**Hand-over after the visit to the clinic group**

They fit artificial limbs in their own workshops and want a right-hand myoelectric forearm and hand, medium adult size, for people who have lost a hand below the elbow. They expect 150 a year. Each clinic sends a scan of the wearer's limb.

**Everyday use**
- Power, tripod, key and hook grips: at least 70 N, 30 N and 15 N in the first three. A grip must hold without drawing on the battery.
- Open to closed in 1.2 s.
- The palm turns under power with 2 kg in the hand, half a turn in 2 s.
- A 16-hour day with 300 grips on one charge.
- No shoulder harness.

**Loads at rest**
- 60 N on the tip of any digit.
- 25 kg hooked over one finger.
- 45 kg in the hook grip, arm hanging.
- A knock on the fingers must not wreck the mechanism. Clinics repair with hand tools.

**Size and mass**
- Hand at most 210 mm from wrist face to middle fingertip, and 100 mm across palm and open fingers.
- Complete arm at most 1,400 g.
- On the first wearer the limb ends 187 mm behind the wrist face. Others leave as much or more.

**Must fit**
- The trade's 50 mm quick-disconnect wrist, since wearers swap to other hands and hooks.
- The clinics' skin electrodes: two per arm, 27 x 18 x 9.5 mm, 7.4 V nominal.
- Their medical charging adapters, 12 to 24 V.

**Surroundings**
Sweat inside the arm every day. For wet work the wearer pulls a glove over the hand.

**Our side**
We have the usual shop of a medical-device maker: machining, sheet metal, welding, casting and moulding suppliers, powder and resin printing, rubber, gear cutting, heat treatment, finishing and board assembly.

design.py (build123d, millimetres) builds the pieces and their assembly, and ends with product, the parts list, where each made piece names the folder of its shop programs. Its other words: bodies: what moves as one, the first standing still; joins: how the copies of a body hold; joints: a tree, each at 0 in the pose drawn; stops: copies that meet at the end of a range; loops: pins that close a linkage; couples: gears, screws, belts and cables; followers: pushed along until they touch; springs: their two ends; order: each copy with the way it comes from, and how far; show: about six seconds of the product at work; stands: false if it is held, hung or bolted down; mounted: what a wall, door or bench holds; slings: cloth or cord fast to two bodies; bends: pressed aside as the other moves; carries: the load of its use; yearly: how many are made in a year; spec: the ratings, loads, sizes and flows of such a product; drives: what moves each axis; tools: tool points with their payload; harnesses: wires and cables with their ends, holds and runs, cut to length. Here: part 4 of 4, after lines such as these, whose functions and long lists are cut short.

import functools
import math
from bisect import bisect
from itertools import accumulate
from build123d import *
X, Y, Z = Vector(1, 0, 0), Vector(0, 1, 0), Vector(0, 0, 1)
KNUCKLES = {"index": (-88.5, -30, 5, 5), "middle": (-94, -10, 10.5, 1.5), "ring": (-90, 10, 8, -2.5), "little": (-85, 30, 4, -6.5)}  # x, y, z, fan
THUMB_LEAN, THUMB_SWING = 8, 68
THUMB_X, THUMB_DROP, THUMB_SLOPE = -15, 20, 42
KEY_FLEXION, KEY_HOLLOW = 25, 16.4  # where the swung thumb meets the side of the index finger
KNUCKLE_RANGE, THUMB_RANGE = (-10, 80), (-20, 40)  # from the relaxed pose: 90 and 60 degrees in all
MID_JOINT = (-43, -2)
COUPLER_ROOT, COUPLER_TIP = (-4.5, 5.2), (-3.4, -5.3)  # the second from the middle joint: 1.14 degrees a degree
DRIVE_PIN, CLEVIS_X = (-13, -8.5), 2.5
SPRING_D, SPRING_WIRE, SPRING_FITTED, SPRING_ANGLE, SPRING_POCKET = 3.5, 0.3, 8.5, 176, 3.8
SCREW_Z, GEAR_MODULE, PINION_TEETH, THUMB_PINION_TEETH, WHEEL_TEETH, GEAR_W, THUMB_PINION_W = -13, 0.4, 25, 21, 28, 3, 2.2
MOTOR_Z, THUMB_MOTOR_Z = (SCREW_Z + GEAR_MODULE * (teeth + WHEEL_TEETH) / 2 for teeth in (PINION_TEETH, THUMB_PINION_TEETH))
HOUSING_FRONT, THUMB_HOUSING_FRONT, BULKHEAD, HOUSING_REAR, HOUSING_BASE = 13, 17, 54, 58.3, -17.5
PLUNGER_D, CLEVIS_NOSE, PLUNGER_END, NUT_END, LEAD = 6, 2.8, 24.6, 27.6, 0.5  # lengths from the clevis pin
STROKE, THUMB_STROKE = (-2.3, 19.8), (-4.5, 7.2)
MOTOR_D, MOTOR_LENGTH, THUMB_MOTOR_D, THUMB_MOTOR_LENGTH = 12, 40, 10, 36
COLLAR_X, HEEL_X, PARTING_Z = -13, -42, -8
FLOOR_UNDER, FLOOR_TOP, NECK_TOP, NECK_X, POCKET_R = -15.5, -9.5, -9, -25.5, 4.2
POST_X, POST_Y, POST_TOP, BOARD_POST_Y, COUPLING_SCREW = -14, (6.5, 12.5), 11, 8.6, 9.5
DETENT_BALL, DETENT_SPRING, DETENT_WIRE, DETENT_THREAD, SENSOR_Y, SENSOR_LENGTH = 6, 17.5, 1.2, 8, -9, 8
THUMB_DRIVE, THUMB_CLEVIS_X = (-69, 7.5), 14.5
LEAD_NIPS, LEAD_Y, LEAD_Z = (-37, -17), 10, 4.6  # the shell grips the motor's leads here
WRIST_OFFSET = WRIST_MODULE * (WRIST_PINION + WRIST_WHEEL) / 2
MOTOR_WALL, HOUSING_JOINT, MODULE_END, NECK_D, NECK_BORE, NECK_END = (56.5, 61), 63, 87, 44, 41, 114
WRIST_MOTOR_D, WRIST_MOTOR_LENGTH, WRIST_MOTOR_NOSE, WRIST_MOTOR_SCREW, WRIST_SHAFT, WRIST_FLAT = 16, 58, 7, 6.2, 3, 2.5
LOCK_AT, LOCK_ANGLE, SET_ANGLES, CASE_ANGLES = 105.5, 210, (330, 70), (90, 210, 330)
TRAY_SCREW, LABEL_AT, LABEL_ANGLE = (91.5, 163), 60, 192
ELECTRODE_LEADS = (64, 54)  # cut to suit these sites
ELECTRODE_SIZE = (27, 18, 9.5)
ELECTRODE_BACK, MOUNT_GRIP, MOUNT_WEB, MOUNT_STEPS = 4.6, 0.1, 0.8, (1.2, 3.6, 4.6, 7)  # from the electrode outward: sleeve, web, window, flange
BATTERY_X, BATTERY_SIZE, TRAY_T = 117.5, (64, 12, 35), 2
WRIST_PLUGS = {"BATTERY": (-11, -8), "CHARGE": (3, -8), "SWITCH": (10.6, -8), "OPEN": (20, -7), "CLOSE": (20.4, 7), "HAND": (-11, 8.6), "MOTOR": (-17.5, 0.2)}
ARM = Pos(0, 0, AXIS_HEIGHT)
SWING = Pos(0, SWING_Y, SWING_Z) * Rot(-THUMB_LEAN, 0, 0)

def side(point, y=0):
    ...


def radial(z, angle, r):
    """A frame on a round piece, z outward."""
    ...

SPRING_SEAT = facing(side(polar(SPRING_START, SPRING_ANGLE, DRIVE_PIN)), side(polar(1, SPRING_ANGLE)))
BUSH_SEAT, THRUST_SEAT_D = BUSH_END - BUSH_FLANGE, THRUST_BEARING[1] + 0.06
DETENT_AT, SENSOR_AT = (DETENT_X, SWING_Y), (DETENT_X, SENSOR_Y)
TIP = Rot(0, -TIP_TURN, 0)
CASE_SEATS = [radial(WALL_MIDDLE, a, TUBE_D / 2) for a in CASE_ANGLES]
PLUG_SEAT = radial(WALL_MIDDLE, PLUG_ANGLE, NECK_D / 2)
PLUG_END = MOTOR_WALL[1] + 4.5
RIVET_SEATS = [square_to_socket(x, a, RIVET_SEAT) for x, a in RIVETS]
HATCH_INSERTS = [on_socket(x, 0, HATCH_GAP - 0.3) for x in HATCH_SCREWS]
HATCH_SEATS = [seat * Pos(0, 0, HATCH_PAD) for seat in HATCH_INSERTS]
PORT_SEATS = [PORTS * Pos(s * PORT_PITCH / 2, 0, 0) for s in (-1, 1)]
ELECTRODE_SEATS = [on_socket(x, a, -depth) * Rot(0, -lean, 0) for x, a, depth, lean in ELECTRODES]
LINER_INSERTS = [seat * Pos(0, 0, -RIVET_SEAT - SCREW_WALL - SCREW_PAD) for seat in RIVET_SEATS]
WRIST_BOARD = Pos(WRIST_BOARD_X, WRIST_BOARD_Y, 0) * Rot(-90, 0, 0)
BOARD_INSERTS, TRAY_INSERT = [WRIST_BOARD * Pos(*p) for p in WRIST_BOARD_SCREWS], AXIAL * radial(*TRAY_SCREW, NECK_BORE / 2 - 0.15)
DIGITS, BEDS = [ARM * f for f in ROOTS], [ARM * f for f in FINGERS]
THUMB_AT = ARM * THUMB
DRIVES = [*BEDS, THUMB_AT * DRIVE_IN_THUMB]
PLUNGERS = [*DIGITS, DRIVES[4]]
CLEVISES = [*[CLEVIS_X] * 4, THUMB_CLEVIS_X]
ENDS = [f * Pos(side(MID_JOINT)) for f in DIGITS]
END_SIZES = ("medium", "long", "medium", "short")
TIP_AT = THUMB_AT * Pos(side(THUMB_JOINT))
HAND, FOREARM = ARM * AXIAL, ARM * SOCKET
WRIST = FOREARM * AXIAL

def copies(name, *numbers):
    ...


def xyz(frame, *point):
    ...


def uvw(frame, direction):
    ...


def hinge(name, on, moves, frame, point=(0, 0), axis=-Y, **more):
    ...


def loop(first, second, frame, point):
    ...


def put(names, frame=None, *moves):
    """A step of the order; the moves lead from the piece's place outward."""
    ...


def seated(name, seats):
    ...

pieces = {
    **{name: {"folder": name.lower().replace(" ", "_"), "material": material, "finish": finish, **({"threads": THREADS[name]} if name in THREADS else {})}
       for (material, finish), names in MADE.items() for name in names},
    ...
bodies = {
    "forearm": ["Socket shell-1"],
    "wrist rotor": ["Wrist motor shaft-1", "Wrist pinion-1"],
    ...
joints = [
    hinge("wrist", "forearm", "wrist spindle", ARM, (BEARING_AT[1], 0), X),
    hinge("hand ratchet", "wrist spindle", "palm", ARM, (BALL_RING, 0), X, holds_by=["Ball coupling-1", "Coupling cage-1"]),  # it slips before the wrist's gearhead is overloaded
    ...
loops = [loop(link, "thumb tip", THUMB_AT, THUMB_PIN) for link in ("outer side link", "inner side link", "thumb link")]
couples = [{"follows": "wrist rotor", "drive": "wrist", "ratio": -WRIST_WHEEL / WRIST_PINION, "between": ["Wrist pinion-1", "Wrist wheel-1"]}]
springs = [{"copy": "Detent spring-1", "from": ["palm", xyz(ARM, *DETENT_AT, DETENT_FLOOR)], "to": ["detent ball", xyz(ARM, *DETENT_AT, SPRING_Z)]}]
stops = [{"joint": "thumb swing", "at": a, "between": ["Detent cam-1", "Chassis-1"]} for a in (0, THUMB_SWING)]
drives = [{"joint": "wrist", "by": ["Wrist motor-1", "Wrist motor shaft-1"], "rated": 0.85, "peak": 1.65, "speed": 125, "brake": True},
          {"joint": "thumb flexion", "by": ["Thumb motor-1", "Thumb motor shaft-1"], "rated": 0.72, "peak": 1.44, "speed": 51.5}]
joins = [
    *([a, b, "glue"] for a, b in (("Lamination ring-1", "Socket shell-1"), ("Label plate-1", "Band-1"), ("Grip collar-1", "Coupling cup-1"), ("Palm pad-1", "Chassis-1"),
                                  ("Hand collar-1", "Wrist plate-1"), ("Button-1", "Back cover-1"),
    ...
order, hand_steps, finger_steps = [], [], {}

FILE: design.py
for k, (digit, f, line) in enumerate(zip([*KNUCKLES, "thumb"], DRIVES, PLUNGERS)):
    one = lambda name: f"{name}-{k + 1}"
    if digit == "thumb":
        carrier, motor_z, teeth, stroke = "thumb", THUMB_MOTOR_Z, THUMB_PINION_TEETH, THUMB_STROKE
        barrel, case, shaft, spur = "Thumb drive housing-1", "Thumb motor-1", "Thumb motor shaft-1", "Thumb pinion-1"
    else:
        carrier, motor_z, teeth, stroke = "palm", MOTOR_Z, PINION_TEETH, STROKE
        barrel, case, shaft, spur = map(one, ("Drive housing", "Finger motor", "Finger motor shaft", "Motor pinion"))
    discs, motor_screws = (copies(name, 2 * k + 1, 2 * k + 2) for name in ("Disc spring", "Digit motor screw"))
    bodies[carrier] += [barrel, one("Screw bush"), *discs, one("Screw bearing outer"), case, *motor_screws]
    bodies |= {f"{digit} rotor": [shaft, spur], f"{digit} screw": [one("Lead screw"), one("Screw wheel"), one("Screw bearing inner"), one("Tail nut")], f"{digit} plunger": [one("Plunger"), one("Drive nut")]}
    joints += [{"name": f"{digit} plunger", "type": "slide", "on": carrier, "moves": f"{digit} plunger", "at": xyz(f, 25, 0, SCREW_Z), "axis": uvw(f, X), "range": list(stroke)},
               hinge(f"{digit} screw", carrier, f"{digit} screw", f, (BUSH_SEAT, SCREW_Z), X), hinge(f"{digit} rotor", carrier, f"{digit} rotor", f, (BULKHEAD, motor_z), X),
               hinge(f"{digit} link", f"{digit} plunger", f"{digit} link", line, (CLEVISES[k], SCREW_Z))]
    stops.append({"joint": f"{digit} plunger", "at": stroke[0], "between": [one("Drive nut"), barrel]})  # the controller finds its zero here, at low current
    couples += [{"follows": f"{digit} screw", "drive": f"{digit} plunger", "ratio": -360 / LEAD, "between": [one("Lead screw"), one("Drive nut")]},
                {"follows": f"{digit} rotor", "drive": f"{digit} screw", "ratio": -WHEEL_TEETH / teeth, "between": [spur, one("Screw wheel")]}]
    joins += [[spur, shaft, "glue"], *([one(name), one("Lead screw"), "glue"] for name in ("Screw wheel", "Tail nut"))]  # retaining compound
    order += [{"group": f"{digit} plunger", "steps": [put(one("Plunger")), put(one("Drive nut"), f, X * 15)]},
              {"group": f"{digit} drive", "steps": [
                  put(barrel), put([case, shaft], f, X * -65), put(motor_screws, f, X * 20), put(f"@{digit} plunger", f, X * 65), put(one("Lead screw"), f, X * 40), put(one("Screw bush"), f, X * 20),
                  *(put(name, f, X * 15) for name in discs), put([one("Screw bearing inner"), one("Screw bearing outer")], f, X * 15),
                  put(one("Screw wheel"), f, X * 15), put(one("Tail nut"), f, X * 15), put(spur, f, X * 15)]}]  # a feeler gauge proves 0.25 to 0.35 under the wheel
    if digit == "thumb":
        order[-1]["steps"] += [put("Thumb link-1", f, X * -20), put("Clevis pin-5", f, Y * 20)]
        continue
    end, bushes = f"{END_SIZES[k].title()} end segment-{END_SIZES[:k + 1].count(END_SIZES[k])}", copies("Pivot bush", 2 * k + 1, 2 * k + 2)
    bodies |= {f"{digit} first": [one("First segment"), *bushes, one("Pivot pin"), one("Pivot screw"), one("Middle pin"), one("Return spring")], f"{digit} end": [end, one("Finger pad"), one("End link pin")],
               f"{digit} coupler": [one("Coupling link")], f"{digit} link": [one("Weak link"), one("Drive pin"), one("Clevis pin")]}
    joints += [hinge(f"{digit} knuckle", "palm", f"{digit} first", line, range=list(KNUCKLE_RANGE)), hinge(f"{digit} middle joint", f"{digit} first", f"{digit} end", line, MID_JOINT),
               hinge(f"{digit} coupler", "palm", f"{digit} coupler", line, COUPLER_ROOT)]
    stops.append({"joint": f"{digit} plunger", "at": stroke[1], "between": [one("Drive nut"), one("Screw bush")]})
    loops += [loop(f"{digit} coupler", f"{digit} end", ENDS[k], COUPLER_TIP), loop(f"{digit} link", f"{digit} first", line, DRIVE_PIN)]  # the drive pin is sprung against the end of a slot
    springs.append({"copy": one("Return spring"), "from": [f"{digit} first", xyz(line * SPRING_SEAT, 0, 0, SPRING_FITTED)], "to": [f"{digit} link", xyz(line, side(DRIVE_PIN))]})  # it bears on the eye round this pin
    drives.append({"joint": f"{digit} knuckle", "by": [case, shaft], "rated": 0.6, "peak": 2, "speed": 91})
    joins += [[one("Finger pad"), end, "glue"], [one("End link pin"), end, "press"], *([bush, one("First segment"), "press"] for bush in bushes),
              *([one(a), one(b), "press"] for a, b in (("Middle pin", "First segment"), ("Knuckle link pin", "Knuckle"), ("Knuckle dowel", "Knuckle"), ("Drive pin", "Weak link"), ("Clevis pin", "Weak link")))]
    order.append({"group": f"{digit} finger", "steps": [
        put(one("First segment")), put(bushes[0], line, Y * 15), put(bushes[1], line, Y * -15), put(one("Coupling link"), line, Vector(-50, 0, -16)), put(end, line, X * -20), put(one("Finger pad"), line, Z * -20),
        put(one("End link pin"), line, Y * 20), put(one("Middle pin"), line, Y * 25), put(one("Return spring"), line * SPRING_SEAT, Z * -35), put(one("Weak link"), line, X * 30), put(one("Drive pin"), line, Y * 25),
        put(one("Knuckle"), line, X * 25), put(one("Knuckle link pin"), line, Y * 25), put(one("Pivot pin"), line, Y * 25), put(one("Pivot screw"), line, Y * -15), put(one("Knuckle dowel"), line, X * 15)]})
    finger_steps[digit] = [put(f"@{digit} finger", line, X * -130), put(one("Knuckle screw"), line, X * 55), put(one("Clevis pin"), line, Y * (70 if k > 1 else -70))]
    aside = [Vector(2, -3, 0)] if digit == "index" else []  # round the detent's boss
    hand_steps += [put(f"@{digit} drive", f, Z * 2.7, *aside, X * 11, Z * 50), put(copies(f"{'Long' if k in (1, 2) else 'Short'} drive screw", *((1, 2) if k < 2 else (3, 4))), f, Z * -35)]

# The fingers go on from the middle outward, so that a straight punch reaches each clevis pin; a straight driver passes over the motors to each knuckle screw.
hand_steps += [step for digit in ("middle", "ring", "index", "little") for step in finger_steps[digit]]
order += [
    {"group": "thumb root", "steps": [put("Thumb bracket-1"), put("Detent cam-1", ARM, X * -20), put("Magnet-1", ARM, Z * 15), put("Side link-1", THUMB_AT, Y * 20), put("Link pin-2", THUMB_AT, Y * 25)]},
    {"group": "thumb", "steps": [
        put("Outer thumb shell-1"), put("Thumb root pin-1", THUMB_AT, Y * -20), put("@thumb root", THUMB_AT, Y * -35), put("@thumb drive", THUMB_AT, Y * -30),
        put("Side link-2", THUMB_AT, Y * -20), put("Link clip-2", THUMB_AT, Z * 15), put("Inner thumb shell-1", THUMB_AT, Y * -30),
        put(copies("Thumb shell screw", 1, 2), THUMB_AT, Y * -25), put("Thumb tip-1", THUMB_AT, X * -30), put("Thumb pad-1", TIP_AT * TIP, Vector(-15, 0, -15)), put("Pivot pin-5", THUMB_AT, Y * -30),
        put("Pivot screw-5", THUMB_AT, Y * 20), put("Link pin-1", THUMB_AT, Y * 30), put("Link clip-1", THUMB_AT, Z * -15)]},
    {"group": "back cover", "steps": [put("Back cover-1"), put("Button-1", ARM, Z * 20)]},
    {"group": "hand", "steps": [
        put("Chassis-1"), *hand_steps, put(copies("Pillar", 1, 2, 3, 4), ARM, Z * 45), put("Thumb sensor-1", ARM, Z * 45), put("@thumb", ARM, Z * -40), put("Thumb post-1", ARM, X * 35),
        put("Detent ball-1", ARM, Z * 45), put("Detent spring-1", ARM, Z * 45), put("Detent housing-1", ARM, Z * 45), put("Main board-1", ARM, Z * 30),
        put(copies("Board screw", 1, 2, 3), ARM, Z * 25), put("Hand collar-1", ARM, X * 30), put("Wrist plate-1", ARM, X * 25), put(["Ball coupling-1", "Coupling cage-1"], ARM, X * 25),
        put(copies("Coupling screw", 1, 2, 3, 4), ARM, X * 40), put("Heel cover-1", ARM, Z * -9, Y * -3.5, X * -32, Y * 90), put(copies("Heel screw", 1, 2), ARM, Z * -15, Y * 60), put("Palm pad-1", ARM, Z * -22, Y * 100),
        put("@back cover", ARM, Z * 50), put(copies("Cover screw", 1, 2), ARM, Z * 25), {"put": ["Thumb gaiter-1"], "in_place": "opened"}]},  # stretched over the thumb
    {"group": "tray", "steps": [put("Tray-1"), put(copies("Board insert", 1, 2, 3), FOREARM, Y * 30), put("Tray insert-1", FOREARM * TRAY_INSERT, Z * 15)]},
    {"group": "wrist motor", "steps": [
        put("Motor housing-1"), put(["Wrist motor-1", "Wrist motor shaft-1"], ARM, X * 80), put(copies("Wrist motor screw", 1, 2), ARM, X * -25), put("Wrist pinion-1", ARM, X * -20),
        put(copies("Bridge dowel", 1, 2), ARM, X * -20), put("Pinion bridge-1", ARM, X * -20), put(copies("Bridge screw", 1, 2), ARM, X * -25),
        put("Coaxial plug-1", ARM, X * 120), put("Plug screw-1", WRIST * PLUG_SEAT, Z * 30), put("@tray", ARM, X * 40), put("Tray screw-1", WRIST * radial(*TRAY_SCREW, 0), Z * 20), put("Battery-1", FOREARM, Y * -35),
        put("Wrist board-1", FOREARM, Y * 30), put(copies("Board screw", 4, 5, 6), FOREARM, Y * 30)]},
    {"group": "wrist", "steps": [
        put("Bearing housing-1"), put(["Wrist bearing inner-1", "Wrist bearing outer-1"], ARM, X * -20), put("Bearing spacer-1", ARM, X * 40), put(["Wrist bearing inner-2", "Wrist bearing outer-2"], ARM, X * 40),
        put("Coupling cup-1", ARM, X * -45), put("Spindle nut-1", ARM, X * 35), put("Wrist wheel-1", ARM, X * 30), put("Grip collar-1", ARM, X * -30), put("@wrist motor", ARM, X * 70),
        *(put(f"Case screw-{n + 1}", WRIST * seat, Z * 20) for n, seat in enumerate(CASE_SEATS)), put("Band-1", ARM, X * 160), put("Label plate-1", WRIST * radial(LABEL_AT, LABEL_ANGLE, 0), Z * 15)]},
    *({"group": f"electrode-{n + 1}", "steps": [put(f"Electrode mount-{n + 1}"), put(f"Electrode-{n + 1}", FOREARM * seat, Z * -15)]} for n, seat in enumerate(ELECTRODE_SEATS)),
    {"group": "liner", "steps": [put("Liner-1"), *seated("Liner insert", LINER_INSERTS), *seated("@electrode", ELECTRODE_SEATS)]},
    put("Socket shell-1"), put("Lamination ring-1", ARM, X * -30), put("Charge jack-1", FOREARM * PORT_SEATS[0], Z * 40), put("Power switch-1", FOREARM * PORT_SEATS[1], Z * 40),
    *(put(f"Panel nut-{n + 1}", FOREARM * seat, Z * -16, X * 180) for n, seat in enumerate(PORT_SEATS)), *seated("Hatch insert", HATCH_INSERTS),
    put("@liner", FOREARM, X * 140), *seated("Socket screw", RIVET_SEATS), put("@wrist", ARM, X * -100),
    put("Locking screw-1", WRIST * radial(LOCK_AT, LOCK_ANGLE, 0), Z * 30), *(put(f"Set screw-{n + 1}", WRIST * radial(LOCK_AT, a, 0), Z * 40) for n, a in enumerate(SET_ANGLES)),
    put("Hatch-1", FOREARM, Y * 60), *seated("Hatch screw", HATCH_SEATS), put("@hand", ARM, X * -40),
]


# Supply. Battery 7.4 V, 1.3 Ah -> wrist board J1 -> 6 A slow fuse -> transistor Q1, which the power switch (J3) works -> +7V4. This feeds the wrist's bridge (0.65 A), the electrodes (2 mA, through 100 ohm)
# and, by J6, the coaxial slip ring and main board J7, the hand's bridges: 2.5 A with five motors at rated load, 6 A for the second of a full grip. Each board reads the battery's voltage.
# The wrist board's +3V3 (5 mA) comes from a linear regulator; the main board's (66 mA) from step-down converter U5, good for 0.5 A. Its transistor Q1 passes it on as +3V3_SENSE to the five encoders
# and the thumb sensor (60 mA) only while the bridges are awake; the screws lock, so that no count is lost. At rest the arm takes about 10 mA.
# Charging: jack -> J2 -> damping resistor -> diode -> charger U1, which reads the pack's thermistor -> fuse -> battery; Q1 is then off.
# Wrist motor and brake: wrist board U3, J7, harness "Wrist motor". Electrodes: J4 and J5 to U2 alone, harnesses "Open electrode" and "Close electrode". A clench of both muscles changes
# between wrist and hand; U2 passes the signals to J6 only while the hand is chosen, so that the two never run together.
# Index and middle motors: main board U2, J1 and J2; ring and little: U3, J3 and J4; thumb: U4, J5. Their encoders go to U1 in the same harnesses, which bear the digits' names.
# Thumb sensor: main board J6 to U1, harness "Thumb sensor". Grip button: SW1 on the main board.
def leads(on, frame, at, out, row, by="lead", pitch=0.8):
    return {"on": on, "by": by, "at": xyz(frame, *at), "out": uvw(frame, out), "row": uvw(frame, row), "pitch": pitch}


def held(frame, at, along, **how):
    return {**how, "at": xyz(frame, *at), "along": uvw(frame, along)}


def harness(name, after, unit, board, ref, run, wires, plugged=None, **holds):
    """A unit's leads to their plug on a board; wires are net, size and colour, and amps, from pin 1 onward."""
    return {"name": name, "after": after, "ends": {"unit": unit, "plug": {"board": f"{board} board-1", "ref": ref, "after": plugged or after, "keyed": "by length and a coloured sleeve"}}, "holds": holds,
            "runs": [["unit", *run, "plug"]], "wires": [[net, f"unit.{pin}", f"plug.{pin}", size, amps] for pin, (net, size, amps) in enumerate(wires, 1)]}


def motor_wires(digit):
    net, ways = digit.upper(), 1 if digit == "thumb" else 2  # a way of the plug bears 1 A of the peak current
    return [*[(f"{net}_M1", "AWG30 PTFE red", 0.5 / ways)] * ways, *[(f"{net}_M2", "AWG30 PTFE blue", 0.5 / ways)] * ways, ("GND", "AWG32 PTFE black", 0.01), ("+3V3_SENSE", "AWG32 PTFE orange", 0.01),
            (f"{net}_A", "AWG32 PTFE white", 0.001), (f"{net}_B", "AWG32 PTFE yellow", 0.001)]


def power_wires(live, amps, *signals, ways=2, gauge=24):
    """Several wires for each pole, with the signals between them."""
    pole = lambda net, colour: [(net, f"AWG{gauge} PTFE {colour}", round(amps / ways, 2))] * ways
    return [*pole(live, "red"), *((net, f"AWG28 PTFE {colour}", 0.001) for net, colour in zip(signals, ("white", "yellow"))), *pole("GND", "black")]


def over(plug, ahead, height):
    """A point above a plug of the wrist board."""
    return xyz(FOREARM * WRIST_BOARD * Pos(*WRIST_PLUGS[plug]), -ahead, 0, height)


HAND_AMPS, WRIST_AMPS = 2.5, 0.65
FINGER_LEADS = (19, 19, 17, 17)
harnesses = [
    *(harness(digit.title(), "Board screw-3", leads(f"Finger motor-{k + 1}", BEDS[k], (BULKHEAD - MOTOR_LENGTH + 4, 0, MOTOR_Z + MOTOR_D / 2), Z, Y, pitch=0.7), "Main", f"J{k + 1}", [FINGER_LEADS[k]], motor_wires(digit))
      for k, digit in enumerate(KNUCKLES)),
    harness("Thumb", "@thumb drive", leads("Thumb motor-1", DRIVES[4], (BULKHEAD - THUMB_MOTOR_LENGTH + 3, THUMB_MOTOR_D / 2, LEAD_Z - THUMB_DRIVE[1]), Y, X, pitch=0.7), "Main", "J5",
            [13, "groove", 20, "root", 64, xyz(ARM * SWING, THUMB_X, -LEAD_Y, -THUMB_DROP), xyz(ARM * SWING, COLLAR_X + 1, -7, -4), xyz(ARM, COLLAR_X, -18.3, -12.5), "post", 32], motor_wires("thumb"), "Board screw-3",
            **{name: held(THUMB_AT, (x, LEAD_Y, LEAD_Z), X, by="Outer thumb shell-1") for name, x in zip(("groove", "root"), LEAD_NIPS)},
            post=held(ARM, (POST_X + 1, -POST_Y[1] - 1.1, 0), Z, tie="Chassis-1", after="Thumb post-1")),
    harness("Thumb sensor", "Board screw-3", leads("Thumb sensor-1", ARM, (*SENSOR_AT, FLOOR_UNDER + 0.2 + SENSOR_LENGTH), Z, Y), "Main", "J6", [35],
            [("+3V3_SENSE", "AWG32 PTFE orange", 0.01), ("GND", "AWG32 PTFE black", 0.01), ("OPPOSED", "AWG32 PTFE white", 0.001)]),
    harness("Hand supply", "Coupling screw-4", leads("Ball coupling-1", ARM, (-5, 0, 0), -X, Y, pitch=1), "Main", "J7", [28, xyz(ARM, -12, 0.5, 9)],
            power_wires("+7V4", HAND_AMPS, "OPEN", "CLOSE", ways=3, gauge=26)),
    harness("Slip ring", "Board screw-6", leads("Coaxial plug-1", FOREARM, (PLUG_END, 0, 0), X, Z, pitch=1.2), "Wrist", "J6", [91, xyz(FOREARM, 108, 7, -11.5), xyz(FOREARM, 124, 15, -10), over("HAND", 6, 17)],
            power_wires("+7V4", HAND_AMPS, "HAND_OPEN", "HAND_CLOSE"), "Set screw-2"),
    harness("Wrist motor", "Board screw-6", leads("Wrist motor-1", FOREARM, (MOTOR_WALL[1] + WRIST_MOTOR_LENGTH, WRIST_OFFSET + 5, 0), X, Z, pitch=1.5), "Wrist", "J7", [18],
            [("WRIST_M1", "AWG26 PTFE red", 0.5), ("WRIST_M2", "AWG26 PTFE blue", 0.5), ("BRAKE_M2", "AWG28 PTFE grey", 0.15), ("BRAKE_M1", "AWG28 PTFE brown", 0.15)], "Set screw-2"),
    harness("Battery", "Board screw-6", leads("Battery-1", FOREARM, (BATTERY_X, -7, 10), -X, Z, pitch=1.2), "Wrist", "J1",
            [67, xyz(FOREARM, 107, 0, 11.5), xyz(FOREARM, 114, 8, 11.5), xyz(FOREARM, 124, 15, 10), over("BATTERY", 6, 17)], power_wires("BAT", HAND_AMPS + WRIST_AMPS, "NTC"), "Set screw-2"),
    harness("Charging", "Set screw-2", leads("Charge jack-1", FOREARM * PORT_SEATS[0], (0, 3.25, -12), Y, X, "solder", 3), "Wrist", "J2", [25, over("CHARGE", 1, 16)],
            [("ADAPTER", "AWG26 silicone red", 0.5), ("GND", "AWG26 silicone black", 0.5)]),
    harness("Switch", "Set screw-2", leads("Power switch-1", FOREARM * PORT_SEATS[1], (0, 3.4, -12), Y, X, "solder", 3), "Wrist", "J3", [28, over("SWITCH", -2, 15)],
            [("ON", "AWG28 PTFE orange", 0.001), ("GND", "AWG28 PTFE black", 0.001)]),
    *(harness(f"{signal.title()} electrode", "Set screw-2", leads(f"Electrode-{k + 1}", FOREARM * seat, (-ELECTRODE_SIZE[0] / 2, 0, ELECTRODE_BACK - 1.4), -X, Y), "Wrist", f"J{k + 4}",
              [ELECTRODE_LEADS[k], xyz(FOREARM, 178, 22, z)], [("SKIN", "AWG28 PTFE red", 0.002), (signal, "AWG28 PTFE white", 0.001), ("GND", "AWG28 PTFE black", 0.002)])
      for k, (signal, seat, z) in enumerate(zip(("OPEN", "CLOSE"), ELECTRODE_SEATS, (14, -8)))),
]


def grip(*angles, **more):
    return {**{f"{digit} knuckle": a for digit, a in zip(KNUCKLES, angles)}, **{name.replace("_", " "): a for name, a in more.items()}}


product = {
    "name": "Myoelectric below-elbow arm with a five-motor hand",
    "yearly": 150,
    "pieces": pieces, "bodies": bodies, "joins": joins, "joints": joints, "loops": loops, "couples": couples, "springs": springs, "stops": stops, "drives": drives, "order": order, "harnesses": harnesses,
    "followers": [{"joint": "detent", "between": ["Detent ball-1", "Detent cam-1"], "toward": 1}],
    "slings": [["Thumb gaiter-1", "palm", "thumb"]],  # bonded to both; the swing opens its folds and stretches the rubber
    "bends": [["Thumb gaiter-1", heel] for heel in ("Thumb bracket-1", "Link pin-2", "Link clip-2")],  # as the thumb closes, the gaiter's back is drawn over the bracket's heel and its pin
    "carries": [{"on": copies("First segment", 1, 2, 3, 4), "newtons": 441, "way": [-1, 0, 0]}],  # 45 kg in the hook grip, with the arm hanging; the screws lock, and no motor works
    "tools": [{"on": "Chassis-1", "at": xyz(ARM, -85, 0, -35), "payload_kg": 2}],  # what the wrist turns under power for long; heavier loads are only carried
    "show": [{"move": grip(32.6, 34.9, 76, 76, thumb_flexion=18, thumb_swing=0.1), "seconds": 1}, {"move": grip(wrist=-90), "seconds": 0.8}, {"move": grip(-8, -8, -8, -8, thumb_flexion=0), "seconds": 1},
             {"move": grip(62, 62, 62, 62, thumb_flexion=5), "seconds": 0.8}, {"move": grip(wrist=60), "seconds": 1.3}, {"move": grip(0, 76, 76, 76, thumb_swing=THUMB_SWING - 0.1), "seconds": 0.8},
             {"move": grip(60, 76, 76, 76, thumb_flexion=KEY_FLEXION - 0.5), "seconds": 0.7}, {"move": grip(wrist=0), "seconds": 0.5}, {"move": grip(0, 0, 0, 0, thumb_flexion=0, thumb_swing=0.1), "seconds": 0.9}],
    "stands": False, "mounted": ["Liner-1"],  # the wearer's forearm holds the liner
    "spec": {"grams": 1100, "volts": 7.4,
             "loads": [{"on": "Thumb tip-1", "newtons": 60, "way": uvw(THUMB_AT, Z), "at": xyz(TIP_AT * TIP, -26, 0, 0)},  # the static rating of any digit's tip
                       {"on": "Long end segment-1", "newtons": 60, "way": [0, 0, 1], "at": xyz(ENDS[1], -44, 0, -17)},
                       {"on": "First segment-2", "newtons": 245, "way": [0, 0, 1], "at": xyz(PLUNGERS[1], -24, 0, -10)}]},  # 25 kg hooked over one finger
}
